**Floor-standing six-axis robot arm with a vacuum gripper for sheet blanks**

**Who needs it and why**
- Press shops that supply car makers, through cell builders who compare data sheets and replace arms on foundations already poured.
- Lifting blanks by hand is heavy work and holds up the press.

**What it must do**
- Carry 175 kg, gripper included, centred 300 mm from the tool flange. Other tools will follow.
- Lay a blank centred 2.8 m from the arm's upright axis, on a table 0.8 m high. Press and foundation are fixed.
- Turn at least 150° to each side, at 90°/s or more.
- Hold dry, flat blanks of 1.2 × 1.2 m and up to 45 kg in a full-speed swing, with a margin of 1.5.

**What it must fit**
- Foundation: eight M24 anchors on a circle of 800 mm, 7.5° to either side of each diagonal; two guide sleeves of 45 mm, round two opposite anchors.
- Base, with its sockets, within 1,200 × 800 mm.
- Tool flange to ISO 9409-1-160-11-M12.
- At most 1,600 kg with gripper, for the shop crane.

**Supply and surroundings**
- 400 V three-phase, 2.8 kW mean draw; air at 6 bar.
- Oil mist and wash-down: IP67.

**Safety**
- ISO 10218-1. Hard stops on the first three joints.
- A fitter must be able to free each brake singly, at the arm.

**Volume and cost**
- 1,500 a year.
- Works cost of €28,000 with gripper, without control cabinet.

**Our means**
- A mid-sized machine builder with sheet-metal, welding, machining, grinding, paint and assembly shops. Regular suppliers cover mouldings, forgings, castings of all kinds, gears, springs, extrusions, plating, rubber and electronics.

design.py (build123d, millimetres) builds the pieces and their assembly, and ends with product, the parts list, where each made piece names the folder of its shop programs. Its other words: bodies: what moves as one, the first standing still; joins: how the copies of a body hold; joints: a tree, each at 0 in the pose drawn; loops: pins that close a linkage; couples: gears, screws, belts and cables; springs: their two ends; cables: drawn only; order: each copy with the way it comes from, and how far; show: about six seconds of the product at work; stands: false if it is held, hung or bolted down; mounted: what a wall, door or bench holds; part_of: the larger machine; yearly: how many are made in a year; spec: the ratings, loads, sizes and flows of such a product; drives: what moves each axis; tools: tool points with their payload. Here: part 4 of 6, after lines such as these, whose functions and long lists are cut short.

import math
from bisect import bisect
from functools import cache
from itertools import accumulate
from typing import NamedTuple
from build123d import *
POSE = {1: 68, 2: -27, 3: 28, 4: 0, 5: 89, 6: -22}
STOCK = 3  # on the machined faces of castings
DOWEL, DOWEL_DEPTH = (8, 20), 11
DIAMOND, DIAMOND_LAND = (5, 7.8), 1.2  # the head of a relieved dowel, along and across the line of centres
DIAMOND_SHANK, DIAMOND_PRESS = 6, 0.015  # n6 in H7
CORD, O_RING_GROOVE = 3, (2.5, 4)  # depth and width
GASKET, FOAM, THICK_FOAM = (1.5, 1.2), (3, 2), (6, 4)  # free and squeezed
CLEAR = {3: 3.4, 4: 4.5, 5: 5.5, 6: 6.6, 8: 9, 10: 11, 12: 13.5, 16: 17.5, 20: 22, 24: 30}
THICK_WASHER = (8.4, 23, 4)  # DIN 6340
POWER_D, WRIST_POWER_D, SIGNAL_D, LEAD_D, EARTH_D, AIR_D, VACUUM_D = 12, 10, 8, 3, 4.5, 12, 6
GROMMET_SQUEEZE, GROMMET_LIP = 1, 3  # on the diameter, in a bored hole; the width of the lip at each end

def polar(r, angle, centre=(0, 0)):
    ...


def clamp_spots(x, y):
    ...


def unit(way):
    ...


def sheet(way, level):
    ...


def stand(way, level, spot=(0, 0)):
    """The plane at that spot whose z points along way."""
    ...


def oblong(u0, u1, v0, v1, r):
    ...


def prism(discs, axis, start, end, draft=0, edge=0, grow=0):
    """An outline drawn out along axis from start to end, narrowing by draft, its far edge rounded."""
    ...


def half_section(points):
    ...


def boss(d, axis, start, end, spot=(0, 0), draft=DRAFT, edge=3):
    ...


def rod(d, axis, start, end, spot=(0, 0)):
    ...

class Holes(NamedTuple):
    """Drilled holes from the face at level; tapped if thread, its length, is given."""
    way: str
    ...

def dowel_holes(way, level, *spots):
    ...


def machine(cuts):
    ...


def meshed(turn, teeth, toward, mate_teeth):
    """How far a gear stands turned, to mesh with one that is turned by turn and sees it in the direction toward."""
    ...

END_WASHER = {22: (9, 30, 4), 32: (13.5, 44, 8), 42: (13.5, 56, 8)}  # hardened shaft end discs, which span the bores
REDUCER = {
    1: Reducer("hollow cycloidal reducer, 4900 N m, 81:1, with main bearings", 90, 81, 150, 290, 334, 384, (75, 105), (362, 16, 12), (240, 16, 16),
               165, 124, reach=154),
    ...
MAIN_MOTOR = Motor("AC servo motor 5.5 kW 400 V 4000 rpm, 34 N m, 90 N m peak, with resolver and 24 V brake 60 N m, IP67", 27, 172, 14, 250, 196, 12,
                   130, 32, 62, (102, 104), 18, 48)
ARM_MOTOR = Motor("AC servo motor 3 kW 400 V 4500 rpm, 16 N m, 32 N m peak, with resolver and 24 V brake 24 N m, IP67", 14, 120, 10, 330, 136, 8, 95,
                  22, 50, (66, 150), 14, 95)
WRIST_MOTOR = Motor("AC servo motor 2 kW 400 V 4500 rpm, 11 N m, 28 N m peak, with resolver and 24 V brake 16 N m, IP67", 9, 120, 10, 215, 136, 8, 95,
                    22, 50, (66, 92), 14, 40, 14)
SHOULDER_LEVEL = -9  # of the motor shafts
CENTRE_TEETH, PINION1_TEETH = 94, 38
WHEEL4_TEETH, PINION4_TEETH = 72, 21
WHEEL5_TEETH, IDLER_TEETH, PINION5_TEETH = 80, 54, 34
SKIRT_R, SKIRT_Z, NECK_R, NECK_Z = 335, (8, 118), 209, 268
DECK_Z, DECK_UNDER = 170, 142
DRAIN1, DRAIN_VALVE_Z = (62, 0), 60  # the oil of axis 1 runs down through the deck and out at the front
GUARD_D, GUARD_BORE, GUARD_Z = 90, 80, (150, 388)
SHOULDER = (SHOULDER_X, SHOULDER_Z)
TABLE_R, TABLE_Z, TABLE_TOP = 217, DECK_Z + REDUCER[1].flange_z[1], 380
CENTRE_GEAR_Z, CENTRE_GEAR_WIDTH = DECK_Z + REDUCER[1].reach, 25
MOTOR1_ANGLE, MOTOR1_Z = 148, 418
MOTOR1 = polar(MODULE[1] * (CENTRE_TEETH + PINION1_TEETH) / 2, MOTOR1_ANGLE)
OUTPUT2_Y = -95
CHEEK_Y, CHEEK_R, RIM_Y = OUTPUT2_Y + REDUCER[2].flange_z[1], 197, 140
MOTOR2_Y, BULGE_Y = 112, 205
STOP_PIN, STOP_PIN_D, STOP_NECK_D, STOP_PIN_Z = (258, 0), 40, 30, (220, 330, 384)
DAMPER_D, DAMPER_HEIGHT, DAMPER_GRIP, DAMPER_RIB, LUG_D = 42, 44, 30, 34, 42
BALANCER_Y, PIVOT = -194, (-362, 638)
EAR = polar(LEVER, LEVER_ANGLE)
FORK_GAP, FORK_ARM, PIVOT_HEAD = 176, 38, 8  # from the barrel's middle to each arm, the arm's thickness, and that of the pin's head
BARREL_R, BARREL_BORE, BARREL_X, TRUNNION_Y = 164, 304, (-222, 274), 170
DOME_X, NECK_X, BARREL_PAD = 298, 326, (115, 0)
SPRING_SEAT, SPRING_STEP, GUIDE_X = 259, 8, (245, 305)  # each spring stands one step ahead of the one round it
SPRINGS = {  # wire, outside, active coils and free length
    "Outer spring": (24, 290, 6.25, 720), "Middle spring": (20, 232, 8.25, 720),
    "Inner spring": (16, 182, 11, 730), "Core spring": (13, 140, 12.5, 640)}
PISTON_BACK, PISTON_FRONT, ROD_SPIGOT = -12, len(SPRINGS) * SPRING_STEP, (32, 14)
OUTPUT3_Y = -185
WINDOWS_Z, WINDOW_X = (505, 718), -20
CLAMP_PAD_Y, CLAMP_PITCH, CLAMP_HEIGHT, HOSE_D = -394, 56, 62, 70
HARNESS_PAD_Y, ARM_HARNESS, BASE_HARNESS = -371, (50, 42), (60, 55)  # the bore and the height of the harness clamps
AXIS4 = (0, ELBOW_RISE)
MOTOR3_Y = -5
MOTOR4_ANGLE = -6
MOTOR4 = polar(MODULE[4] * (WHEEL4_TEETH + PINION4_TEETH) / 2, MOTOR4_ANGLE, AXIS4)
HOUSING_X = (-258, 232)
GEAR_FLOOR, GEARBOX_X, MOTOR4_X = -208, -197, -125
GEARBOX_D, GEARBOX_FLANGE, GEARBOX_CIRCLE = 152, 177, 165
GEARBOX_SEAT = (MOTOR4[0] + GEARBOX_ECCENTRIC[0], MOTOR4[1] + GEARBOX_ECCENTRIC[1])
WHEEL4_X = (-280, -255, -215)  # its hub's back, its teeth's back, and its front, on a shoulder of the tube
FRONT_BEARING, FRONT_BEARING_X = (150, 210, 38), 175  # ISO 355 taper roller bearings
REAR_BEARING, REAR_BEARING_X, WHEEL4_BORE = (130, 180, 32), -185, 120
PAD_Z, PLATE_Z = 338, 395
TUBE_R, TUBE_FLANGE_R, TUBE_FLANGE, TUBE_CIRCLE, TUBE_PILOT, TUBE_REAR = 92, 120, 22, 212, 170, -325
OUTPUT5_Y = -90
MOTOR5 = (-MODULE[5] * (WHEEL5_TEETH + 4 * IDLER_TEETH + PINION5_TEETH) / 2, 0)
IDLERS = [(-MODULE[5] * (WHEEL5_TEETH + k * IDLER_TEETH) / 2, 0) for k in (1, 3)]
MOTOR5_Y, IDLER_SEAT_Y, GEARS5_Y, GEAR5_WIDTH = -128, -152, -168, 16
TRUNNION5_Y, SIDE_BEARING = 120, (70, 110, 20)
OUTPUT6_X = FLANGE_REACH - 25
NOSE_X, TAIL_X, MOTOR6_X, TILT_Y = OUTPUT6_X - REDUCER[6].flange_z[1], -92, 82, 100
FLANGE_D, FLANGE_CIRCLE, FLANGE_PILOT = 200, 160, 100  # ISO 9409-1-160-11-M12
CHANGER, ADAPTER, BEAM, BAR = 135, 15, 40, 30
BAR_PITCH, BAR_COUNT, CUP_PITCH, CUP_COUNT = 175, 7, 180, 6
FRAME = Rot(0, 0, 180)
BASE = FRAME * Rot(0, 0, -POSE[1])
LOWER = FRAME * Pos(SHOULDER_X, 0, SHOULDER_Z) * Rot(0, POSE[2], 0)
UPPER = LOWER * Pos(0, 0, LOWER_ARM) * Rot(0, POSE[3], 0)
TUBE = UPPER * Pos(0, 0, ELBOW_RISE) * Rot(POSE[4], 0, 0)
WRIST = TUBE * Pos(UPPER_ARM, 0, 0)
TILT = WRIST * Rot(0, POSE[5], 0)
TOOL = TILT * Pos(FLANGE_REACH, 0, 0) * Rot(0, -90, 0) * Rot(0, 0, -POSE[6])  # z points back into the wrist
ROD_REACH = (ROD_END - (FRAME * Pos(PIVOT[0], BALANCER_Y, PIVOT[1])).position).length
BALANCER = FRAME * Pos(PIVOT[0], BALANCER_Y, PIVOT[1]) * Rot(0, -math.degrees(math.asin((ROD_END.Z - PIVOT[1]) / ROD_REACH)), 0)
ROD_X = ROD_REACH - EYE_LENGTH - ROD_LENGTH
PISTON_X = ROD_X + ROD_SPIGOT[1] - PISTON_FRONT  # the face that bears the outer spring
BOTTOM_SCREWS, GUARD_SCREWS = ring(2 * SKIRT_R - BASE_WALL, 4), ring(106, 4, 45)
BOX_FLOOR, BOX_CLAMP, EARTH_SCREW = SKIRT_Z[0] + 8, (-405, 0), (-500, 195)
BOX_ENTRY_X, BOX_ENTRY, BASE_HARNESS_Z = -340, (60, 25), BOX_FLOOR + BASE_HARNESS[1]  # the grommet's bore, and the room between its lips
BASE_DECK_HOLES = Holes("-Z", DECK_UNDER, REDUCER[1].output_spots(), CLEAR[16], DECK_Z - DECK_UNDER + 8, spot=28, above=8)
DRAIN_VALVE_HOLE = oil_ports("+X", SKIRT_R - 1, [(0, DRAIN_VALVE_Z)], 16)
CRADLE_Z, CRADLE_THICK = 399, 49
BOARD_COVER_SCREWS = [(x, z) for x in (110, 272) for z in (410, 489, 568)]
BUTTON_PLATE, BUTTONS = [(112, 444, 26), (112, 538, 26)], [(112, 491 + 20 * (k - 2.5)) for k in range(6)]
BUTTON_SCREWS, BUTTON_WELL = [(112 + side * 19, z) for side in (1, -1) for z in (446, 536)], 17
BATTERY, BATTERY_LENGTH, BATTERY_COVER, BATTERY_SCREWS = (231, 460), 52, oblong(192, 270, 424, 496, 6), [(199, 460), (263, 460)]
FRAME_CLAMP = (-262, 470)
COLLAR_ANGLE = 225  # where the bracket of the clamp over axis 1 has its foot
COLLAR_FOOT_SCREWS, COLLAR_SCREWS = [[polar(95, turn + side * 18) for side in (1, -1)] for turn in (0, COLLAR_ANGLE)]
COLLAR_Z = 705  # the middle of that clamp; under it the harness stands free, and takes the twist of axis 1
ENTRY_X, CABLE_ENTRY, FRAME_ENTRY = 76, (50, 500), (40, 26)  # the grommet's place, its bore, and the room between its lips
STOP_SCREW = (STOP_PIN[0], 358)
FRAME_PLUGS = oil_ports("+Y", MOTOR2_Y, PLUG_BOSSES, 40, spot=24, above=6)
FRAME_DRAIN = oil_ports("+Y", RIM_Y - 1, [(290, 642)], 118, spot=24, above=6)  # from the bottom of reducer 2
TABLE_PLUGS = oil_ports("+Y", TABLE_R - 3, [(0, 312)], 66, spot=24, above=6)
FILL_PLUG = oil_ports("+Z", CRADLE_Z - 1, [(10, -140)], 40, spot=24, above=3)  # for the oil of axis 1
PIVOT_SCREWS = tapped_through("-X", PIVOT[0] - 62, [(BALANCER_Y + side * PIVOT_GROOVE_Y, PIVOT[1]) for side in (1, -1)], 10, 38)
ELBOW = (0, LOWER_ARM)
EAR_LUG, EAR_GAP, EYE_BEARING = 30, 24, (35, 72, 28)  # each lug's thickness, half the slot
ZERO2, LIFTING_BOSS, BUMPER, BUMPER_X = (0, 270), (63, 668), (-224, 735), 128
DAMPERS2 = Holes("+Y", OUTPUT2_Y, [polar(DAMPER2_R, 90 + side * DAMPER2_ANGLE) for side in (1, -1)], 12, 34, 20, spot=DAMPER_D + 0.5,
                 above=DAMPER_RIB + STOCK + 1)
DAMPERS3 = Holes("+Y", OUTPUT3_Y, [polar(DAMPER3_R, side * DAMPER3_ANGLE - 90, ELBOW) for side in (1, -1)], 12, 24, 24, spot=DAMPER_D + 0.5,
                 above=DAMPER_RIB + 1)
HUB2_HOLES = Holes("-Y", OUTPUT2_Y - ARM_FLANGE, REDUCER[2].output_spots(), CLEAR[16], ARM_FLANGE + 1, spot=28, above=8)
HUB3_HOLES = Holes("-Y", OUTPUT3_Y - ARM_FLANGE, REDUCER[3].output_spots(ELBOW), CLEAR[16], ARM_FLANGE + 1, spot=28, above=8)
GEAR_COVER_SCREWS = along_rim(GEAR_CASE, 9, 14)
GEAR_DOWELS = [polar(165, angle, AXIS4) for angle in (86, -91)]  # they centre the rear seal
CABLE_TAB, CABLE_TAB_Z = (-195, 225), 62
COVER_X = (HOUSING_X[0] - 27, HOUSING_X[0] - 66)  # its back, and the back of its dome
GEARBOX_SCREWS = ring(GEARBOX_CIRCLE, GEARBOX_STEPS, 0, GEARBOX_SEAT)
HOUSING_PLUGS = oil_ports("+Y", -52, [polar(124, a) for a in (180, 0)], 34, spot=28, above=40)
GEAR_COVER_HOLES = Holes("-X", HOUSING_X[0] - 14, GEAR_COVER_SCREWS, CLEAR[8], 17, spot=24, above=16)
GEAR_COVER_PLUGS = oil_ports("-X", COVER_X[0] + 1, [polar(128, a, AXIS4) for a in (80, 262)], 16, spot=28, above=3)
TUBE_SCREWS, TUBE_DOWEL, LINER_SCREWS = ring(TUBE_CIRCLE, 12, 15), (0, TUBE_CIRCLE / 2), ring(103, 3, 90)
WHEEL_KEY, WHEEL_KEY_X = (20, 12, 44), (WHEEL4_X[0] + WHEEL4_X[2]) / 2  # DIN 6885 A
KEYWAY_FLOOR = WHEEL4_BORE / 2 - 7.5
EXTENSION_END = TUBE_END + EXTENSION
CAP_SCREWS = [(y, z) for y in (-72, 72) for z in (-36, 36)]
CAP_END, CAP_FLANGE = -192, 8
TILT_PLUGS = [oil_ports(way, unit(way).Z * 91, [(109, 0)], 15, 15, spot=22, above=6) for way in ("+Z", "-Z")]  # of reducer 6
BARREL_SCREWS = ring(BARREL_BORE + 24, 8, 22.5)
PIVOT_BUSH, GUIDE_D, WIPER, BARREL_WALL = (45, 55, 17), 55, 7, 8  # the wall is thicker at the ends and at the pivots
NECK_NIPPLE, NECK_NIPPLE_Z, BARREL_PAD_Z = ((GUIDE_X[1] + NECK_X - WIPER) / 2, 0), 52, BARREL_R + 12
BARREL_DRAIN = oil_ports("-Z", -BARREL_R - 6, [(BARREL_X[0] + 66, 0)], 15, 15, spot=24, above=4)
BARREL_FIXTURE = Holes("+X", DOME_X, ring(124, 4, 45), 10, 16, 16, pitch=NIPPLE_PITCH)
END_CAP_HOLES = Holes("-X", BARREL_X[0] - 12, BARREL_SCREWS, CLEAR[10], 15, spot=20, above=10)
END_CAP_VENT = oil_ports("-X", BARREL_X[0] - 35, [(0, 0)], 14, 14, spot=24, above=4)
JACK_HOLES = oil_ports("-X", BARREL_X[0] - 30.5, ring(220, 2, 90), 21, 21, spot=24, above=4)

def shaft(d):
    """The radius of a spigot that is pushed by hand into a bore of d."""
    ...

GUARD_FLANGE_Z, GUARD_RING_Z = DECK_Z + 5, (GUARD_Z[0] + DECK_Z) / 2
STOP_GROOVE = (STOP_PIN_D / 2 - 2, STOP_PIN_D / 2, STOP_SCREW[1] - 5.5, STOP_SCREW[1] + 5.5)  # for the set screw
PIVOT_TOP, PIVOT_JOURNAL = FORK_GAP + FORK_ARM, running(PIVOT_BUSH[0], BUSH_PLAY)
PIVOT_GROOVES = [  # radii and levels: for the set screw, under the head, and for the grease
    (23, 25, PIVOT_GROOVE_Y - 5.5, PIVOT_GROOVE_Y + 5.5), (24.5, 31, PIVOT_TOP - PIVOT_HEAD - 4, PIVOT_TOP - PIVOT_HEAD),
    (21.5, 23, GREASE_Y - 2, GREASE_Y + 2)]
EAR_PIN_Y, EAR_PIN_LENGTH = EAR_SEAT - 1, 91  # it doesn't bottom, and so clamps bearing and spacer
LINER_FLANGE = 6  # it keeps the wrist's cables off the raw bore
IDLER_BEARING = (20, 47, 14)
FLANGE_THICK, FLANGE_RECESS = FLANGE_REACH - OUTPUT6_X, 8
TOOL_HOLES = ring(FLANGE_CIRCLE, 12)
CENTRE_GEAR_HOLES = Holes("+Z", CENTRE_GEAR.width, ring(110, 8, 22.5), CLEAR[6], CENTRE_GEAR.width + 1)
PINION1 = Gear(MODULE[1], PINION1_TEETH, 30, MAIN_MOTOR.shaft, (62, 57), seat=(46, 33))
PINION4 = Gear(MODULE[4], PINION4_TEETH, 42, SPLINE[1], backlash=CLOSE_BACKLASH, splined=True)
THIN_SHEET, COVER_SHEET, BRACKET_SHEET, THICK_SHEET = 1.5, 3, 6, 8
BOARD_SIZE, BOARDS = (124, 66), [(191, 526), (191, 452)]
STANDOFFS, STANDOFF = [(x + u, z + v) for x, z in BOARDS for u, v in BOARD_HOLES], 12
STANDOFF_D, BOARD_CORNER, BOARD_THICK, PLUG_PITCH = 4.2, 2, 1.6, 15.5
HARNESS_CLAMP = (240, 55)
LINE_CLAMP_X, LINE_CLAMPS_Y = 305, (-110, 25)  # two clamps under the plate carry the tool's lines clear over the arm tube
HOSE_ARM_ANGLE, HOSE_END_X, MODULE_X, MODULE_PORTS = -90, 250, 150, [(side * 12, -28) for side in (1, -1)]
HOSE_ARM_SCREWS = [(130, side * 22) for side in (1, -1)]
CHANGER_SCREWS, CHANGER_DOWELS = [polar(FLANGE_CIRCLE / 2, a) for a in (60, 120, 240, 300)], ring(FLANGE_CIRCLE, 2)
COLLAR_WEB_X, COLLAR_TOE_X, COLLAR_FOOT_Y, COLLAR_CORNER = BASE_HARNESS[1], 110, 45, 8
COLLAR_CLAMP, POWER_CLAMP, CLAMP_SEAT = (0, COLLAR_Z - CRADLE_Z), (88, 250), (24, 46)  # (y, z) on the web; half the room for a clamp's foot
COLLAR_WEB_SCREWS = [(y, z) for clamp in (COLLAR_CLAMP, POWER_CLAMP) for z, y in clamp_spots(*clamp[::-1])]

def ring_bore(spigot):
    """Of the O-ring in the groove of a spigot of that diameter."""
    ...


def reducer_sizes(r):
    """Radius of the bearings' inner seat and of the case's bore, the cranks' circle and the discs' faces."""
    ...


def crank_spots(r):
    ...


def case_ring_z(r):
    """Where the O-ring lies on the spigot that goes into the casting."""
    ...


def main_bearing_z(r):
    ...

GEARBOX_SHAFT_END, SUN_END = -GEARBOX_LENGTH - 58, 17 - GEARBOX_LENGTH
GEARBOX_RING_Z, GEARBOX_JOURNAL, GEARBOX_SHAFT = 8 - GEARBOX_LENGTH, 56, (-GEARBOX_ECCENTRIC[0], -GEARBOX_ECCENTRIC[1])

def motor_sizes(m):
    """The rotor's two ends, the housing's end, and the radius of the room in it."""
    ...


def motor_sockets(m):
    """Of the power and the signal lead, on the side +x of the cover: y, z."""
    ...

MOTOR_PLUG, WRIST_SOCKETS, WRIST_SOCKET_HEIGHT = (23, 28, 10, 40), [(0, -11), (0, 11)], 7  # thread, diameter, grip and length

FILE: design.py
WRIST_LANES = [(9, 180 + 90 * k, d) for k, d in enumerate(2 * [WRIST_POWER_D, SIGNAL_D])]
TOOL_LANES = [(9, 330, AIR_D), (9, 150, AIR_D), (9, 60, SIGNAL_D), (9, 240, SIGNAL_D)]


def cable_holes(lanes):
    """One for each cable, 1 under its size when free; drawn as it grips, and without the slit that lets it in"""
    add([rod(d, "Z", -40, 40, polar(r, angle)) for r, angle, d in lanes], mode=Mode.SUBTRACT)


STRAP, STRAP_SPAN = (315, 135, 20), 27  # it ties the tool's hanging lines to the leads of the upper hose


def make_cable_strap():
    bundles = [(0, 0, 13.5), (STRAP_SPAN, 0, 10.5)]
    with BuildPart() as part:
        add(prism(bundles, "Z", -12.5, 12.5, grow=1.5))
        add(prism(bundles, "Z", -13, 13), mode=Mode.SUBTRACT)
    return part.part


def make_clamp_insert(bore, lanes):
    with BuildPart() as part:
        Cylinder((bore + GROMMET_SQUEEZE) / 2, 32)
        cable_holes(lanes)
    return part.part


def make_grommet(bore, wall, lanes):
    """It seals in the bore; its flange lies under z = 0, and a bead springs out behind the wall."""
    r = (bore + GROMMET_SQUEEZE) / 2
    with BuildPart() as part:
        revolve(half_section([(0, -GROMMET_LIP), (r + 4, -GROMMET_LIP, 1), (r + 4, 0), (r, 0), (r, wall), (r + 1, wall), (r - 2, wall + GROMMET_LIP),
                              (0, wall + GROMMET_LIP)]), Axis.Z)
        cable_holes(lanes)
    return part.part


def make_dowel():
    with BuildPart() as part:
        revolve(half_section([(0, 0), (DOWEL[0] / 2, 0, 0.8), (DOWEL[0] / 2, DOWEL[1], 0.8), (0, DOWEL[1])]), Axis.Z)
    return part.part


def make_diamond_dowel():
    """Its head has 0.29 of room either way along x, the line of centres, and 0.05 across: it clocks a piece without fighting the pilot."""
    (waist, crest), land, shank = [size / 2 for size in DIAMOND], DIAMOND_LAND / 2, (DIAMOND_SHANK + DIAMOND_PRESS) / 2
    with BuildPart() as part:
        revolve(half_section([(0, 2), (shank, 2, 0.5), (shank, DOWEL_DEPTH), (0, DOWEL_DEPTH)]), Axis.Z)
        with BuildSketch(Plane.XY.offset(DOWEL_DEPTH)):
            Polygon((waist, 0), (land, crest), (-land, crest), (-waist, 0), (-land, -crest), (land, -crest), align=None)
        extrude(amount=DOWEL_DEPTH - 0.5)  # the floor of its hole keeps it in
        chamfer(part.edges().group_by(Axis.Z)[-1], 0.5)
    return part.part


MODULE_THREADS = [polar(math.hypot(x, y), HOSE_ARM_ANGLE + math.degrees(math.atan2(y, x))) for x, y in HOSE_ARM_SCREWS]


def make_tool_changer():
    """Both halves, coupled; it hangs from z = 0. A module on its side passes air and signals from the robot's half to the tool's."""
    r = FLANGE_D / 2
    module = [*[prism(oblong(r - 25, MODULE_X, -36, 36, 4), "Z", *levels) for levels in ((-42, -THICK_SHEET), (-76, -44))],
              *[rod(18, "X", MODULE_X, MODULE_X + 15, port) for port in MODULE_PORTS]]  # an air fitting and a keyed plug
    with BuildPart() as part:
        revolve(half_section([(0, 7), (shaft(FLANGE_PILOT), 7, 0.5), (shaft(FLANGE_PILOT), 0), (r + 6, 0, 2), (r + 6, -34, 2),
                              (r - 10, -34), (r - 10, -52), (r, -52, 2), (r, -CHANGER, 2), (0, -CHANGER)]), Axis.Z)
        add(rod(2 * shaft(12), "Z", 0, 10, TOOL_HOLES[0]) & Solid.make_box(5, 14, 10, Plane((FLANGE_CIRCLE / 2 - 2.5, -7, 0))))  # its relieved dowel
        add([solid.rotate(Axis.Z, HOSE_ARM_ANGLE) for solid in module])
        add([rod(8, "Z", -THICK_SHEET - 20, -THICK_SHEET, spot) for spot in MODULE_THREADS], mode=Mode.SUBTRACT)
        machine([Holes("-Z", -20, TOOL_HOLES[1::2], CLEAR[12], 21, spot=19, above=CHANGER), dowel_holes("-Z", -CHANGER, *CHANGER_DOWELS)])
        add([rod(12, "Z", -CHANGER, 26 - CHANGER, spot) for spot in CHANGER_SCREWS], mode=Mode.SUBTRACT)
    return part.part


def make_slot_nut():
    """For the beams' slot; its top bears under the lips, at z = 0."""
    with BuildPart() as part:
        with BuildSketch(Plane.XZ):
            Polygon((-7, 0), (-7, -3), (-4, -6), (4, -6), (7, -3), (7, 0), (3.9, 0), (3.9, 2), (-3.9, 2), (-3.9, 0), align=None)
        extrude(amount=11, both=True)
        add(rod(8, "Z", -7, 3), mode=Mode.SUBTRACT)
    return part.part


CUP_OFFSET, HOLDER = 32, 14


def make_cup_holder():
    """It hangs under a bar that runs along x, by a wedge clamp in the slot."""
    with BuildPart() as part:
        add(prism(oblong(-13, 13, -CUP_OFFSET - 13, 15, 3), "Z", -HOLDER, 0))
        with BuildSketch(Plane.YZ):
            Polygon((4, 0), (4, 2.2), (7.5, 2.2), (7.5, 4), (-7.5, 4), (-7.5, 2.2), (-4, 2.2), (-4, 0), align=None)
        extrude(amount=10, both=True)
        add(rod(12, "Z", -HOLDER - 1, 1, (0, -CUP_OFFSET)), mode=Mode.SUBTRACT)
    return part.part


def make_plunger():
    """With a barb for the cup and the tee for its vacuum tubes; the plugs in spare ports are left out"""
    with BuildPart() as part:
        revolve(half_section([(1.5, -50.5), (3.5, -50.5), (5.5, -48.6), (4, -47), (4, -38), (5.5, -38), (5.5, -34), (3, -34), (3, -22), (6, -22),
                              (6, 0),
                              (8.5, 0), (8.5, 6), (6.5, 6), (6.5, 22, 2), (1.5, 22)]), Axis.Z)
        add(rod(10, "X", 2, 18, (0, 15)))
        add(rod(3, "X", -8, 19, (0, 15)), mode=Mode.SUBTRACT)
    return part.part


def make_suction_cup():
    with BuildPart() as part:
        revolve(half_section([(3.85, 0), (3.85, -9), (8, -13), (5, -17), (8, -21), (5, -25), (13.5, -31), (15, -30.5), (9, -25), (13, -21), (9, -17),
                              (13, -13), (8, -8), (8, 0)]), Axis.Z)
    return part.part


MANIFOLD_Y = (160, 352)
MANIFOLD_SCREWS = (MANIFOLD_Y[0] - 12, MANIFOLD_Y[1] + 12)


def make_manifold():
    """Vacuum ejectors with their valves and switches, one for each bar."""
    start, end = MANIFOLD_Y
    with BuildPart() as part:
        add(prism(oblong(-20, 20, start - 22, end + 22, 4), "Z", 0, 10))
        add(prism(oblong(-16, 16, start, end, 3), "Z", 10, 80))
        add(prism(oblong(-24, 80, start, end, 3), "Z", 80, 120))
        add([prism(oblong(-20, 76, y - 13, y + 13, 3), "Z", 120, 165, edge=2)
             for y in (start + (end - start) * (k + 0.5) / BAR_COUNT for k in range(BAR_COUNT))])
        add([rod(CLEAR[8], "Z", -1, 11, (0, y)) for y in MANIFOLD_SCREWS], mode=Mode.SUBTRACT)
    return part.part


def make_regulator():
    """It hangs on z = 0, with its bowl toward -y."""
    with BuildPart() as part:
        add(prism(oblong(-22, 22, -40, 40, 4), "Z", 0, 14))
        add(prism(oblong(-28, 28, -20, 20, 5), "Z", 14, 64))
        add([boss(40, "Y", -20, -70, (0, 40), 3, 8), boss(32, "Y", 20, 58, (0, 40), 3, 4), boss(36, "Z", 64, 78)])
        add([rod(6, "Z", -1, 15, (0, side * 30)) for side in (1, -1)], mode=Mode.SUBTRACT)
    return part.part


# ================================================================ the ways of the harness and the lower hose
LINKS = {"base": BASE, "frame": FRAME, "lower arm": LOWER, "arm housing": UPPER, "wrist": WRIST, "tilt": TILT, "tool": TOOL}


def xyz(v):
    return [round(c, 4) for c in v]


def heading(at, way):
    return xyz((Location((0, 0, 0), at.orientation) * Pos(unit(way) if isinstance(way, str) else way)).position)


def run(body, *points, at=None):
    """Stations (body, place, heading); a fourth item fixes the heading."""
    at = at or LINKS[body]
    return [(body, (at * Pos(*p[:3])).position, Vector(heading(at, p[3])) if len(p) > 3 else None) for p in points]


def headings(stations):
    legs = [b[1] - a[1] for a, b in zip(stations, stations[1:])]
    return [fixed or (before / before.length ** 2 + after / after.length ** 2).normalized()
            for (_, _, fixed), before, after in zip(stations, legs[:1] + legs, legs + legs[-1:])]


def lane(stations, r, angle):
    """The way of one cable in a bundle, which doesn't twist."""
    side, out = Vector(1, 2, 3), []
    for (body, place, _), ahead in zip(stations, headings(stations)):
        side = (side - ahead * side.dot(ahead)).normalized()
        u, v = polar(r, angle)
        out.append((body, place + side * u + ahead.cross(side) * v, ahead))
    return out


THROUGH_BASE = (run("base", *[(x, 0, BASE_HARNESS_Z, "+X") for x in (BOX_CLAMP[0] - 17, BOX_CLAMP[0] + 17, BOX_ENTRY_X + BOX_ENTRY[1] + 10)],
                    (-220, 0, 62), (-85, 0, 58, "+X"), (-25, 0, 83), (0, 0, 143, "+Z"))
                + run("frame", *[(0, 0, COLLAR_Z + side * 16, "+Z") for side in (-1, 1)]))
HARNESS_TWIST = {"base": 0, "frame": POSE[1]}  # the harness is laid straight, and clamped, with axis 1 at zero
AT_COLLAR_BRACKET = FRAME * Pos(0, 0, CRADLE_Z) * Rot(0, 0, COLLAR_ANGLE)
DOWN_THE_BRACKET = run("frame", *[(COLLAR_WEB_X - ARM_HARNESS[1], POWER_CLAMP[0], POWER_CLAMP[1] + z, "-Z") for z in (16, -36)],
                       at=AT_COLLAR_BRACKET)
UP_THE_ARM = (run("frame", (48, -180, 530, (0.3, -1, 0)), (95, -310, 530), (205, -410, 600), (300, -410, 720))
              + run("lower arm", (0, -335, 10), (-5, -262, 115), (-10, -250, 260),
              *[(WINDOW_X, HARNESS_PAD_Y + ARM_HARNESS[1], z, "+Z") for z in (WINDOWS_Z[0] - 20, WINDOWS_Z[1] + 20)], (-24, -305, 880),
                    (-16, -286, 1020), (10, -345, 1130))
              + run("arm housing", (115, -400, 75), (220, -335, 180), (240, -195, 300),
                    *[(HARNESS_CLAMP[0], y, PLATE_Z - ARM_HARNESS[1], "+Y") for y in (-50, HARNESS_CLAMP[1] + 20)]))
INTO_THE_TUBE = (run("arm housing", (255, 200, 310), (262, 272, 200), (215, 285, 90), (110, 285, 20), (-40, 280, 0),
                     *[(CABLE_TAB[0] + side * 17, CABLE_TAB[1], CABLE_TAB_Z - ARM_HARNESS[1], "-X") for side in (1, -1)],
                     (-380, 160, 45), (-455, 55, 130), (-420, 4, 192), (-340, 0, 200, "+X"))
                 + run("wrist", (-200, 0, 0, "+X"), (500, 0, 0, "+X"), (EXTENSION_END + 30, 0, 0, "+X"), at=TUBE))
LOWER_HOSE = (run("frame", (FRAME_CLAMP[0] - 50, -470, FRAME_CLAMP[1], "+X"), (FRAME_CLAMP[0] + 50, -470, FRAME_CLAMP[1], "+X"), (60, -510, 480),
                  (290, -530, 680))
              + run("lower arm", (WINDOW_X, -490, 220),
                    *[(WINDOW_X, CLAMP_PAD_Y - CLAMP_HEIGHT, z, "+Z") for z in (WINDOWS_Z[0] - 30, WINDOWS_Z[1] + 30, 940)]))
SERVICE_LOOP = run("frame", *[(x, *CABLE_ENTRY, "+X") for x in (ENTRY_X - 8, ENTRY_X + FRAME_ENTRY[1] + 6)], (165, 56, 478), (222, 72, 468),
                   (254, 106, 500), (238, 134, 548), (198, 122, 572), (188, 80, 560, (0, -1, -0.5)))  # behind the boards
DOWN_TO_THE_BOARDS = run("frame", (64, 42, 700, "-Z"), (27, 63, 600), (27, 58, 514))
FRAME_POWER_WAYS = {1: [(10, 102, 700), (-6, 94, 659)], 2: [(-22, 116, 715), (-24, 175, 655), (8, 250, 682), (78, 322, 770)]}
# The arm's signal cables turn off behind their grommet, and pass clear of the stretch that twists
PAST_THE_TWIST = {3: [(38, 15, 483), (42, -160, 510)], 4: [(38, 24, 495), (19, -160, 518)], 5: [(32, 35, 471), (66, -160, 490)],
                  6: [(38, 5, 508), (75, -160, 515)]}
TOOL_LINES = (run("frame", (-90, 10, 805), (-200, -10, 850), (-400, -30, 835), (-600, -130, 830), (-690, -330, 720), (-560, -462, 510))
              + LOWER_HOSE + run("lower arm", (10, -462, 1100))
              + run("arm housing", (150, -450, 90), (275, -365, 210), (LINE_CLAMP_X, -255, 320),
                    *[(LINE_CLAMP_X, y, PLATE_Z - ARM_HARNESS[1], "+Y") for y in (LINE_CLAMPS_Y[0] - 20, LINE_CLAMPS_Y[1] + 20)],
                    (LINE_CLAMP_X + 8, 140, 265), (*STRAP, "-Z"), (300, 135, -200), (240, 130, -355), (130, 115, -400), (35, 90, -340)))


# ================================================================ where each copy stands, what carries it, and how it gets there
PLACES, BODIES, JOINS, ORDER = {}, {"base": []}, [], []
AWAY = 2500


def on(link, way, level, *spots, turn=0):
    """Places on a face of a link, with their z along way."""
    return [link * stand(way, level, spot).location * Rot(0, 0, turn) for spot in spots or [(0, 0)]]


def fit(body, piece, places):
    """Notes the places of a piece's copies and the body that carries them, and gives their names."""
    known = PLACES.setdefault(piece, [])
    names = [f"{piece}-{len(known) + k + 1}" for k in range(len(places))]
    known += places
    BODIES.setdefault(body, []).extend(names)
    return names


def step(names, at, way="+Z", travel=AWAY):
    return [{"put": names, "from": heading(at, way), "travel": travel}]


def put(body, piece, places, way="+Z", travel=AWAY, into=None, by="press"):
    names = fit(body, piece, places)
    JOINS.extend([name, into, by] for name in names if into)
    return step(names, places[0], way, travel)


def detour(body, piece, at, *moves):
    return [{"put": fit(body, piece, [at]), "path": [heading(at, move) for move in moves]}]


def screws(body, size, link, way, level, spots, travel=AWAY):
    return put(body, "Screw " + size, on(link, way, level, *spots), travel=travel)


def button_screws(body, link, way, level, spots, length=12, travel=AWAY):
    return put(body, f"Button screw M6x{length}, thread lock", on(link, way, level, *spots), travel=travel)


def set_screws(body, link, way, level, spots):
    return put(body, "Set screw, thread lock", on(link, way, level, *spots))


def plugs(body, link, holes):
    return put(body, "Oil plug", on(link, holes.way, holes.level, *holes.spots))


def dowels(body, link, way, level, spots, into, piece="Dowel"):
    """They are pressed to the floor of their holes in the face at level."""
    return put(body, piece, on(link, way, level - float(way[0] + "1") * DOWEL_DEPTH, *spots), into=into)


def lay_gasket(body, piece, link, way, level, sizes, *moves):
    """It is squeezed between the face at level, which looks along way, and a cover."""
    (free, squeezed), out = sizes, float(way[0] + "1")
    up = sheet(way, 0).z_dir.dot(unit(way))
    at = link * sheet(way, level + out * (squeezed - up * free) / 2).location
    return detour(body, piece, at, *moves) if moves else put(body, piece, [at], "+Z" if up > 0 else "-Z")


def group(name, steps, at, way, travel=AWAY):
    """What is built on the bench, and the step that brings it in."""
    ORDER.append({"group": name, "steps": steps})
    return step(["@" + name], at, way, travel)


def bearing(name, at, inner, outer, way="+Z"):
    """inner, outer: the body of each ring, and the copy that it is pressed on or into."""
    names = []
    for part, (body, seat) in ((" inner ring", inner), (" outer ring", outer)):
        names += fit(body, name + part, [at])
        JOINS.extend([[names[-1], seat, "press"]] if seat else [])
    return step(names, at, way)


def o_ring(body, spigot, at, z, way):
    return put(body, f"O-ring {ring_bore(spigot):g}", [at * Pos(0, 0, z)], way)


def reducer(axis, case, carrier, drive, way, *more):
    """case, carrier, drive: the body and the place of each, no drive if the input gear comes with the motor; more: what else goes on it."""
    r, name = REDUCER[axis], f"Reducer {axis} "
    front, back = reducer_sizes(r)[3]
    names = [*fit(case[0], name + "case", [case[1]]), *fit(case[0], name + "main bearing", [case[1] * Pos(0, 0, z) for z in main_bearing_z(r)]),
             *fit(case[0], name + "seal", [case[1] * Pos(0, 0, 8)]),
             *fit(carrier[0], name + "carrier", [carrier[1]]),
             *fit(carrier[0], name + "disc", [carrier[1] * Pos(0, 0, z + 0.25) for z in (front, (front + back) / 2)]),
             *fit(carrier[0], name + "crank", [carrier[1] * Pos(*spot) for spot in crank_spots(r)]),
             *(fit(drive[0], name + "input gear", [drive[1]]) if drive else [])]
    rings = [*o_ring(case[0], r.case, case[1], case_ring_z(r), "-Z" if way == "+Z" else "+Z"),
             *put(carrier[0], f"O-ring {r.face_ring}", [carrier[1] * Pos(0, 0, O_RING_GROOVE[0] - CORD / 2)], "-Z")]
    pin = dowels(carrier[0], carrier[1], "-Z", 0, [r.dowel_spot()], name + "carrier-1", "Diamond dowel")
    return group(f"reducer {axis}", [*step(names, case[1]), *rings, *pin, *more], case[1], way)


def input_gear(axis, at, screw):
    """It is keyed on the motor's shaft and drawn against its shoulder."""
    body = f"rotor {axis}"
    return put(body, f"Reducer {axis} input gear", [at], "-Z") + screws(body, screw + ", thread lock", at, "-Z", 0.3 * REDUCER[axis].length, [(0, 0)])


def end_screw(body, d, screw, at, way, level):
    """The washer and screw that draw a gear against the shoulder of its shaft of d."""
    size = screw + ", thread lock"
    return put(body, f"End washer {d}", on(at, way, level)) + screws(body, size, at, way, level + unit(way).Z * END_WASHER[d][2], [(0, 0)])


MOTORS = {"Main motor": MAIN_MOTOR, "Arm motor": ARM_MOTOR, "Wrist motor": WRIST_MOTOR}


def motor(axis, name, body, at, turn=0, pinion=()):
    m = MOTORS[name]
    _, back, end, _ = motor_sizes(m)
    levels = {"housing": [0], "stator": [0], "bearing": [0, back + 4], "brake": [0], "resolver": [end], "cover": [0]}
    names = [*[copy for part, zs in levels.items() for copy in fit(body, f"{name} {part}", [at * Pos(0, 0, z) for z in zs])],
             *fit(f"rotor {axis}", name + " rotor", [at * Rot(0, 0, turn)]),
             *(fit(body, name + " sockets", [AT_SOCKETS[axis]]) if m is WRIST_MOTOR else [])]
    return group(f"motor {axis}", [*step(names, at), *o_ring(body, m.spigot, at, m.ring_z, "-Z"), *pinion], at, "+Z")


def motor_screws(body, m, at):
    return screws(body, "M12x35" if m is MAIN_MOTOR else "M8x30, thread lock", at, "+Z", m.flange, m.spots())


def plug_places(axis):
    """Of a motor's power and signal plug."""
    m = MAIN_MOTOR if axis < 4 else ARM_MOTOR
    if axis > 4:
        return on(AT_SOCKETS[axis], "+Z", WRIST_SOCKET_HEIGHT, *WRIST_SOCKETS)
    return on(AT_MOTOR[axis], "+X", m.side / 2 + 11, *motor_sockets(m))


def motor_plugs(body, axis):
    return put(body, {5: "Short angled plug", 6: "Long angled plug"}.get(axis, "Motor plug"), plug_places(axis), travel=AWAY if axis > 4 else 25)


def clamp_screws(body, places, size):
    return put(body, "Screw " + size, [at * Pos(*spot, 10) for at in places for spot in clamp_spots(0, 0)])


def hose_clamps(body, places, size):
    return put(body, "Hose clamp", places) + clamp_screws(body, places, size)


def across(stations, at):
    """The place at a straight stretch of a bundle, with z along its cables and x toward the lane of angle 0."""
    (_, middle, _), (_, side, ahead) = min(zip(stations, lane(stations, 1, 0)), key=lambda pair: (pair[0][1] - at.position).length)
    return Plane(at.position, x_dir=side - middle, z_dir=ahead).location


def grommet(body, piece, stations, at, wall):
    return put(body, piece, [across(stations, at)], "-Z", into=wall)


def lined_clamp(body, piece, insert, stations, at, height, twist=0):
    """A clamp with the rubber insert that fills it round the cables."""
    clamp = put(body, piece, [at])
    name = clamp[0]["put"][0]
    return group(name.lower(), clamp + put(body, insert, [across(stations, at * Pos(0, 0, height)) * Rot(0, 0, twist)], into=name), at, "+Z")


def arm_clamps(body, insert, stations, places, size):
    steps = [s for at in places for s in lined_clamp(body, "Arm harness clamp", insert, stations, at, ARM_HARNESS[1])]
    return steps + clamp_screws(body, places, size)


def lock_nuts(way, level, spots):
    """On the hose carrier; they are brought in from the side."""
    return [s for at in on(UPPER, way, level, *spots) for s in detour("arm housing", "Lock nut M8", at, (0, 0, 20), (0, unit(way).Z * AWAY, 0))]


def dampers(holes):
    places = on(LOWER, "+Y", holes.level, *holes.spots)
    return put("lower arm", "Damper", places) + screws("lower arm", "M12x45, thread lock", LOWER, "+Y", holes.level + DAMPER_GRIP, holes.spots)


# ---------------------------------------------------------------- base and axis 1
AT_BOX_CLAMP = on(BASE, "+Z", BOX_FLOOR, BOX_CLAMP)
ORDER += put("base", "Base", [BASE]) + grommet("base", "Box grommet", THROUGH_BASE, BASE * Pos(BOX_ENTRY_X, 0, BASE_HARNESS_Z), "Base-1")
ORDER += lined_clamp("base", "Base harness clamp", "Base harness insert", THROUGH_BASE, *AT_BOX_CLAMP, BASE_HARNESS[1])
ORDER += clamp_screws("base", AT_BOX_CLAMP, "M8x20, thread lock")
ORDER += put("base", "Ring terminal", on(BASE, "+Z", BOX_FLOOR, EARTH_SCREW)) + screws("base", "M6x12", BASE, "+Z", BOX_FLOOR + 2, [EARTH_SCREW])
ORDER += group("guard tube", put("base", "Guard tube", [BASE]) + o_ring("base", GUARD_D, BASE, GUARD_RING_Z, "-Z"), BASE, "+Z")
ORDER += screws("base", "M5x12, thread lock", BASE, "+Z", GUARD_FLANGE_Z, GUARD_SCREWS)
AT_REDUCER1 = FRAME * Pos(0, 0, DECK_Z)
ORDER += group("frame", [
    *put("frame", "Frame", [FRAME]),
    *put("frame", "Guard tube seal", on(FRAME, "+Z", TABLE_TOP - 12), into="Frame-1"),
    *reducer(1, ("frame", AT_REDUCER1), ("base", BASE * Pos(0, 0, DECK_Z)), ("centre gear", AT_REDUCER1), "-Z",
             *put("centre gear", "Centre gear", on(FRAME, "+Z", CENTRE_GEAR_Z - 3)),
             *screws("centre gear", "M6x40, thread lock", FRAME, "+Z", CENTRE_GEAR_Z + CENTRE_GEAR_WIDTH, CENTRE_GEAR_HOLES.spots)),
    *screws("frame", "M12x50", FRAME, "-Z", DECK_Z + REDUCER[1].flange_z[0], REDUCER[1].case_spots()),
    *put("frame", "Stop pin", on(FRAME, "+Z", 0, STOP_PIN), "-Z"),
    *set_screws("frame", FRAME, "-Y", -STOP_GROOVE[0] - 20, [STOP_SCREW]),
], FRAME, "+Z")
# The base is closed from below while it still stands on its assembly stand.
ORDER += screws("base", "M16x55", BASE, "-Z", DECK_UNDER, BASE_DECK_HOLES.spots) + put("base", "Drain elbow", on(BASE, "-Z", DECK_UNDER, DRAIN1))
ORDER += put("base", "Drain valve", on(BASE, "+X", DRAIN_VALVE_HOLE.level, *DRAIN_VALVE_HOLE.spots))
ORDER += put("base", "Bottom plate", on(BASE, "+Z", SKIRT_Z[0] - THIN_SHEET), "-Z")
ORDER += button_screws("base", BASE, "-Z", SKIRT_Z[0] - THIN_SHEET, BOTTOM_SCREWS)
AT_COLLAR, AT_POWER_CLAMP = on(AT_COLLAR_BRACKET, "-X", COLLAR_WEB_X, COLLAR_CLAMP, POWER_CLAMP, turn=90)
ORDER += group("collar bracket", [
    *put("frame", "Collar bracket", [AT_COLLAR_BRACKET]),
    *lined_clamp("frame", "Collar clamp", "Base harness insert", THROUGH_BASE, AT_COLLAR, BASE_HARNESS[1], HARNESS_TWIST["frame"]),
    *clamp_screws("frame", [AT_COLLAR], "M8x30"),
    *arm_clamps("frame", "Power harness insert", DOWN_THE_BRACKET, [AT_POWER_CLAMP], "M8x30"),
    *put("frame", "Lock nut M8", on(AT_COLLAR_BRACKET, "+X", COLLAR_WEB_X + BRACKET_SHEET, *COLLAR_WEB_SCREWS))], FRAME, "+Z")
ORDER += put("frame", "Thick washer", on(FRAME, "+Z", CRADLE_Z + BRACKET_SHEET, *COLLAR_SCREWS))
ORDER += screws("frame", "M8x20, thread lock", FRAME, "+Z", CRADLE_Z + BRACKET_SHEET + THICK_WASHER[2], COLLAR_SCREWS)

AT_MOTOR = {1: on(FRAME, "+Z", MOTOR1_Z, MOTOR1)[0], 2: on(FRAME, "+Y", MOTOR2_Y, SHOULDER, turn=180)[0], 3: on(UPPER, "+Y", MOTOR3_Y)[0],
            4: on(UPPER, "+X", MOTOR4_X, MOTOR4, turn=-90)[0],
            5: on(WRIST, "+Y", MOTOR5_Y, MOTOR5, turn=180)[0], 6: on(TILT, "-X", MOTOR6_X)[0]}
SOCKETS6_X = 10  # ahead of axis 5, so that the leads leave their plugs close to it
AT_SOCKETS = {5: on(AT_MOTOR[5], "+Z", WRIST_MOTOR.length)[0],
              6: on(AT_MOTOR[6], "+X", WRIST_MOTOR.side / 2 - 4, (0, MOTOR6_X - SOCKETS6_X), turn=90)[0]}
PINION1_TURN = meshed(0, CENTRE_TEETH, MOTOR1_ANGLE, PINION1_TEETH)
AT_PINION1 = on(AT_MOTOR[1], "+Z", SHOULDER_LEVEL - PINION1.length, turn=PINION1_TURN)[0]
ORDER += motor(1, "Main motor", "frame", AT_MOTOR[1], PINION1_TURN,
               put("rotor 1", "Axis 1 pinion", [AT_PINION1], "-Z")
               + end_screw("rotor 1", PINION1.bore, "M12x30", AT_PINION1, "-Z", PINION1.seat[1]))
ORDER += motor_screws("frame", MAIN_MOTOR, AT_MOTOR[1]) + motor_plugs("frame", 1) + plugs("frame", FRAME, FILL_PLUG)

# ---------------------------------------------------------------- boards, brake release buttons and battery
BOARD_COVER_Y, COVERS_Y = CHEEK_Y - STOCK - FOAM[1], BULGE_Y + FOAM[1]
BOARD_Y = BOARD_COVER_Y - COVER_SHEET + STANDOFF
AT_BOARD = on(FRAME, "+Y", BOARD_Y, *BOARDS)
AT_COVERS = FRAME * sheet("Y", COVERS_Y + COVER_SHEET).location
for piece in ("Button gasket", "Battery gasket"):
    ORDER += lay_gasket("frame", piece, FRAME, "+Y", BULGE_Y, FOAM)
ORDER += group("buttons", put("frame", "Button plate", [AT_COVERS])
               + put("frame", "Button seal", on(FRAME, "+Y", COVERS_Y + COVER_SHEET + 0.4, *BUTTONS))
               + put("frame", "Push button", on(FRAME, "+Y", COVERS_Y + COVER_SHEET, *BUTTONS))
               + put("frame", "Button nut", on(FRAME, "-Y", COVERS_Y, *BUTTONS)), FRAME, "+Y")
GUARD_Y = COVERS_Y + COVER_SHEET + THICK_SHEET
ORDER += put("frame", "Button guard", [FRAME * sheet("Y", GUARD_Y).location], "-Z")
ORDER += screws("frame", "M5x25, thread lock", FRAME, "+Y", GUARD_Y, BUTTON_SCREWS)
ORDER += group("battery", put("frame", "Battery cover", [AT_COVERS])
               + put("frame", "Battery", on(FRAME, "-Y", COVERS_Y, BATTERY), into="Battery cover-1", by="glue"), FRAME, "+Y")
ORDER += screws("frame", "M5x12, thread lock", FRAME, "+Y", COVERS_Y + COVER_SHEET, BATTERY_SCREWS)
ORDER += grommet("frame", "Grommet", SERVICE_LOOP, on(FRAME, "+X", ENTRY_X, CABLE_ENTRY)[0], "Frame-1")
# The leads' loops reach 150 out of the recess, and are plugged to the boards before these go in.
ORDER += lay_gasket("frame", "Board gasket", FRAME, "-Y", CHEEK_Y - STOCK, FOAM)
ORDER += group("boards", [
    *put("frame", "Board cover", [FRAME * sheet("Y", BOARD_COVER_Y).location]),
    *put("frame", "Standoff", on(FRAME, "+Y", BOARD_Y - STANDOFF, *STANDOFFS), "-Z", into="Board cover-1"),
    *put("frame", "Measurement board", AT_BOARD[:1]), *put("frame", "Brake release board", AT_BOARD[1:]),
    *screws("frame", "M3x6, thread lock", FRAME, "+Y", BOARD_Y + BOARD_THICK, STANDOFFS)], FRAME, "-Y")
ORDER += button_screws("frame", FRAME, "-Y", BOARD_Y - STANDOFF, BOARD_COVER_SCREWS)

# ---------------------------------------------------------------- axis 2
AT_REDUCER2 = on(FRAME, "+Y", OUTPUT2_Y, SHOULDER)[0]
ORDER += reducer(2, ("frame", AT_REDUCER2), ("lower arm", on(LOWER, "+Y", OUTPUT2_Y)[0]), None, "-Z")
ORDER += screws("frame", "M12x50", FRAME, "-Y", OUTPUT2_Y + REDUCER[2].flange_z[0], REDUCER[2].case_spots(SHOULDER))
ORDER += group("lower arm", put("lower arm", "Lower arm", [LOWER]) + dampers(DAMPERS2) + dampers(DAMPERS3)
               + hose_clamps("lower arm", on(LOWER, "-Y", CLAMP_PAD_Y, *[(WINDOW_X, z) for z in WINDOWS_Z], turn=90), "M8x20")
               + arm_clamps("lower arm", "Arm harness insert", UP_THE_ARM,
                            on(LOWER, "+Y", HARNESS_PAD_Y, *[(WINDOW_X, z) for z in WINDOWS_Z], turn=90), "M8x20")
               + put("lower arm", "Bumper", on(LOWER, "+X", BUMPER_X, BUMPER)) + screws("lower arm", "M8x20", LOWER, "+X", BUMPER_X + 6, [BUMPER]),
               FRAME, "-Y")

ORDER += screws("lower arm", "M16x60", LOWER, "-Y", HUB2_HOLES.level, HUB2_HOLES.spots)
ORDER += motor(2, "Main motor", "frame", AT_MOTOR[2], 180, input_gear(2, AT_REDUCER2, "M12x120")) + motor_screws("frame", MAIN_MOTOR, AT_MOTOR[2])
ORDER += motor_plugs("frame", 2) + [s for holes in (FRAME_PLUGS, FRAME_DRAIN, TABLE_PLUGS) for s in plugs("frame", FRAME, holes)]

# ---------------------------------------------------------------- balancer
AT_EYE, AT_END_CAP = BALANCER * Pos(ROD_REACH, 0, 0), BALANCER * Pos(-GASKET[1], 0, 0)
# A press closes the springs with two rams through the cap's jack holes. Jack screws then hold the piston until both ends are pinned.
ORDER += group("balancer", [
    *put("barrel", "Balancer barrel", [BALANCER]),
    *put("barrel", "Guide bush", on(BALANCER, "+X", 0), into="Balancer barrel-1"),
    *put("barrel", "Wiper", on(BALANCER, "+X", NECK_X - WIPER), into="Balancer barrel-1"),
    *put("barrel", "Taper plug", on(BALANCER, "+X", DOME_X - 4, *BARREL_FIXTURE.spots)),
    *put("barrel", "Grease nipple", on(BALANCER, "+Z", NECK_NIPPLE_Z, NECK_NIPPLE)),
    *[s for way in ("+Y", "-Y") for s in put("barrel", "Pivot bush", on(BALANCER, way, unit(way).Y * TRUNNION_Y), into="Balancer barrel-1")],
    *[s for k, name in enumerate(SPRINGS) for s in put("barrel", name, on(BALANCER, "+X", PISTON_X + k * SPRING_STEP), "-Z")],
    *group("piston", put("piston", "Piston rod", on(BALANCER, "+X", ROD_X)) + put("piston", "Piston", on(BALANCER, "+X", PISTON_X), "-Z")
           + screws("piston", "M20x60, thread lock", BALANCER, "-X", PISTON_X + PISTON_BACK, [(0, 0)]), BALANCER, "-X"),
    *lay_gasket("barrel", "Balancer gasket", BALANCER, "-X", BARREL_X[0], GASKET), *put("barrel", "Balancer cap", [AT_END_CAP], "-X"),
    *screws("barrel", "M10x30", AT_END_CAP, "-X", END_CAP_HOLES.level, BARREL_SCREWS),
    *put("barrel", "Membrane vent", on(AT_END_CAP, "-X", END_CAP_VENT.level)),
    *put("barrel", "Drain plug", on(BALANCER, "-Z", BARREL_DRAIN.level, *BARREL_DRAIN.spots)),
    *put("piston", "Rod eye", [AT_EYE], "+X"),  # screwed against the rod's shoulder, with thread lock
    *bearing("Eye bearing", on(AT_EYE, "+Y", -EYE_BEARING[2] / 2)[0], ("lower arm", None), ("piston", "Rod eye-1")),
    *put("piston", "Circlip", on(AT_EYE, "+Y", EYE_BEARING[2] / 2), into="Rod eye-1", by="snap"),
    *put("lower arm", "Eye spacer", on(AT_EYE, "+Y", EYE_BEARING[2] / 2))], BALANCER, "-X")
for way in ("+Y", "-Y"):
    at_head = on(FRAME, way, BALANCER_Y + unit(way).Y * PIVOT_TOP, PIVOT)
    ORDER += put("frame", "Pivot pin", on(FRAME, way, BALANCER_Y, PIVOT)) + put("frame", "Grease nipple", at_head)
    ORDER += put("frame", "Pivot cap", at_head, into="Frame-1")
ORDER += set_screws("frame", FRAME, "-X", PIVOT[0] - PIVOT_GROOVES[0][0] - 20, PIVOT_SCREWS.spots)
ORDER += put("lower arm", "Ear pin", on(LOWER, "-Y", EAR_PIN_Y, EAR)) + screws("lower arm", "M16x110", LOWER, "-Y", EAR_PIN_Y - EAR_PIN_LENGTH, [EAR])
ORDER += put("barrel", "Jack hole plug", on(AT_END_CAP, "-X", JACK_HOLES.level, *JACK_HOLES.spots))
ORDER += hose_clamps("frame", on(FRAME, "-Y", BALANCER_Y - FORK_GAP - FORK_ARM, FRAME_CLAMP), "M8x20")

# ---------------------------------------------------------------- axes 3 and 4
AT_REDUCER3 = on(UPPER, "+Y", OUTPUT3_Y)[0]
AT_GEARBOX, AT_GEARBOX_SEAT = on(UPPER, "+X", MOTOR4_X, MOTOR4, GEARBOX_SEAT)
PINION4_TURN = meshed(90 + POSE[4], WHEEL4_TEETH, MOTOR4_ANGLE, PINION4_TEETH)
AT_PINION4 = on(AT_GEARBOX, "+Z", GEARBOX_SHAFT_END - 1, turn=PINION4_TURN)[0]
AT_GEAR_COVER = UPPER * Pos(-GASKET[1], 0, 0)
ORDER += group("upper arm", [
    *put("arm housing", "Arm housing", [UPPER]),
    *bearing("Front bearing", on(TUBE, "+X", FRONT_BEARING_X)[0], ("wrist", "Arm tube-1"), ("arm housing", "Arm housing-1")),
    *put("arm housing", "Front seal", on(TUBE, "+X", HOUSING_X[1] - 15), into="Arm housing-1"),
    *put("wrist", "Arm tube", [TUBE], "+X"),
    *bearing("Rear bearing", on(TUBE, "+X", REAR_BEARING_X)[0], ("wrist", "Arm tube-1"), ("arm housing", "Arm housing-1"), "-Z"),
    # The nut bears on the rear cone. The preload is set cold, by the torque that turns the bare tube, and locked before any gear goes on.
    *put("wrist", "Lock nut", on(TUBE, "-X", REAR_BEARING_X)),
    *detour("wrist", "Wheel key", on(TUBE, "+Z", KEYWAY_FLOOR, (WHEEL_KEY_X, 0))[0], (0, 0, 10), (-AWAY, 0, 0)),
    *group("gearbox", step(fit("arm housing", "Gearbox case", [AT_GEARBOX_SEAT])
                           + fit("pinion 4", "Gearbox output", [AT_GEARBOX * Rot(0, 0, PINION4_TURN)]), AT_GEARBOX)
           + o_ring("arm housing", GEARBOX_D, AT_GEARBOX_SEAT, GEARBOX_RING_Z, "+Z"), UPPER, "-X"),
    *screws("arm housing", "M6x20 12.9, thread lock", UPPER, "-X", GEARBOX_X - 8, GEARBOX_SCREWS),
    *put("pinion 4", "Axis 4 pinion", [AT_PINION4], "-Z", into="Gearbox output-1"),
    *end_screw("pinion 4", PINION4.bore, "M12x30", AT_PINION4, "-Z", 0),
    *put("wrist", "Axis 4 wheel", on(TUBE, "-X", WHEEL4_X[2], turn=-90), into="Arm tube-1"),
    *dowels("arm housing", UPPER, "-X", HOUSING_X[0], GEAR_DOWELS, "Arm housing-1"),
    *lay_gasket("arm housing", "Arm gasket", UPPER, "-X", HOUSING_X[0], GASKET), *put("arm housing", "Gear cover", [AT_GEAR_COVER], "-X"),
    *screws("arm housing", "M8x30, thread lock", AT_GEAR_COVER, "-X", GEAR_COVER_HOLES.level, GEAR_COVER_SCREWS),
    *put("arm housing", "Rear seal", on(AT_GEAR_COVER, "-X", COVER_X[1] + 14, AXIS4), into="Gear cover-1"),
    *put("wrist", "Tube liner", on(TUBE, "-X", TUBE_REAR)), *screws("wrist", "M4x16", TUBE, "-X", TUBE_REAR - LINER_FLANGE, LINER_SCREWS),
    *arm_clamps("arm housing", "Wrist harness insert", INTO_THE_TUBE, on(UPPER, "-Z", CABLE_TAB_Z, CABLE_TAB), "M8x20"),
    *plugs("arm housing", AT_GEAR_COVER, GEAR_COVER_PLUGS), *plugs("arm housing", UPPER, HOUSING_PLUGS),
    *motor(4, "Arm motor", "arm housing", AT_MOTOR[4], 90,
           put("rotor 4", "Gearbox sun gear", [AT_GEARBOX], "-Z") + screws("rotor 4", "M8x20, thread lock", AT_GEARBOX, "-Z", SUN_END, [(0, 0)])),
    *motor_screws("arm housing", ARM_MOTOR, AT_MOTOR[4]),
    *reducer(3, ("arm housing", AT_REDUCER3), ("lower arm", on(LOWER, "+Y", OUTPUT3_Y, ELBOW)[0]), None, "-Z"),
    *screws("arm housing", "M12x45", UPPER, "-Y", OUTPUT3_Y + REDUCER[3].flange_z[0], REDUCER[3].case_spots()),
], FRAME, "+Y")
ORDER += screws("lower arm", "M16x55", LOWER, "-Y", HUB3_HOLES.level, HUB3_HOLES.spots)
ORDER += motor(3, "Main motor", "arm housing", AT_MOTOR[3], 0, input_gear(3, AT_REDUCER3, "M12x100"))
ORDER += motor_screws("arm housing", MAIN_MOTOR, AT_MOTOR[3]) + motor_plugs("arm housing", 3) + motor_plugs("arm housing", 4)

# ---------------------------------------------------------------- wrist: axes 5 and 6
AT_REDUCER6, AT_REDUCER5 = on(TILT, "-X", OUTPUT6_X)[0], on(WRIST, "-Y", OUTPUT5_Y)[0]
IDLER_TURNS = [meshed(0, WHEEL5_TEETH, 180, IDLER_TEETH)]
IDLER_TURNS.append(meshed(IDLER_TURNS[0], IDLER_TEETH, 180, IDLER_TEETH))
PINION5_TURN = meshed(IDLER_TURNS[1], IDLER_TEETH, 180, PINION5_TEETH)
AT_PINION5, AT_WHEEL5 = on(WRIST, "+Y", GEARS5_Y - GEAR5_WIDTH, MOTOR5, turn=-PINION5_TURN)[0], on(WRIST, "-Y", GEARS5_Y)[0]
IDLER_FACE = GEARS5_Y - 1 - IDLER_BEARING[2]
AT_LEFT_COVER, AT_RIGHT_COVER = [WRIST * Pos(0, side * GASKET[1], 0) for side in (1, -1)]
AT_CAP = TILT * Pos(-GASKET[1], 0, 0)
TILT_IN = group("tilt", [
    *put("tilt", "Tilt housing", [TILT]), *[s for holes in TILT_PLUGS for s in plugs("tilt", TILT, holes)],
    *reducer(6, ("tilt", AT_REDUCER6), ("tool", TOOL * Pos(0, 0, FLANGE_THICK)), None, "-Z"),
    *screws("tilt", "M8x30, thread lock", TILT, "+X", OUTPUT6_X - REDUCER[6].flange_z[0], REDUCER[6].case_spots()),
    *motor(6, "Wrist motor", "tilt", AT_MOTOR[6], 0, input_gear(6, AT_REDUCER6, "M8x35")), *motor_screws("tilt", WRIST_MOTOR, AT_MOTOR[6]),
    *lay_gasket("tilt", "Cap gasket", TILT, "-X", TAIL_X, GASKET),
    *put("tilt", "Motor cap", [AT_CAP], "-X"), *screws("tilt", "M6x20", AT_CAP, "-X", TAIL_X - CAP_FLANGE, CAP_SCREWS),
    *bearing("Side bearing", on(TILT, "+Y", TILT_Y - SIDE_BEARING[2])[0], ("wrist", None), ("tilt", "Tilt housing-1"))], WRIST, "+X")
JOINS.append(["Side bearing inner ring-1", "Wrist trunnion-1", "glue"])  # a sliding fit with retaining compound


def idler(k):
    body, spot = f"idler {k + 1}", IDLERS[k]
    JOINS.append([f"Idler bearing outer ring-{k + 1}", f"Axis 5 idler-{k + 1}", "glue"])  # retaining compound
    return [*put("wrist", "Idler axle", on(WRIST, "-Y", IDLER_SEAT_Y, spot)),
            *group(body, put(body, "Axis 5 idler", on(WRIST, "+Y", IDLER_FACE, spot, turn=-IDLER_TURNS[k]))
                   + bearing("Idler bearing", on(WRIST, "+Y", IDLER_FACE, spot)[0], ("wrist", None), (body, None), "-Z"), WRIST, "-Y"),
            *put("wrist", "End washer 22", on(WRIST, "-Y", IDLER_FACE, spot)),  # a 6204 asks for a shoulder of 25.6 or more
            *screws("wrist", "M8x55, thread lock", WRIST, "-Y", IDLER_FACE - END_WASHER[22][2], [spot])]
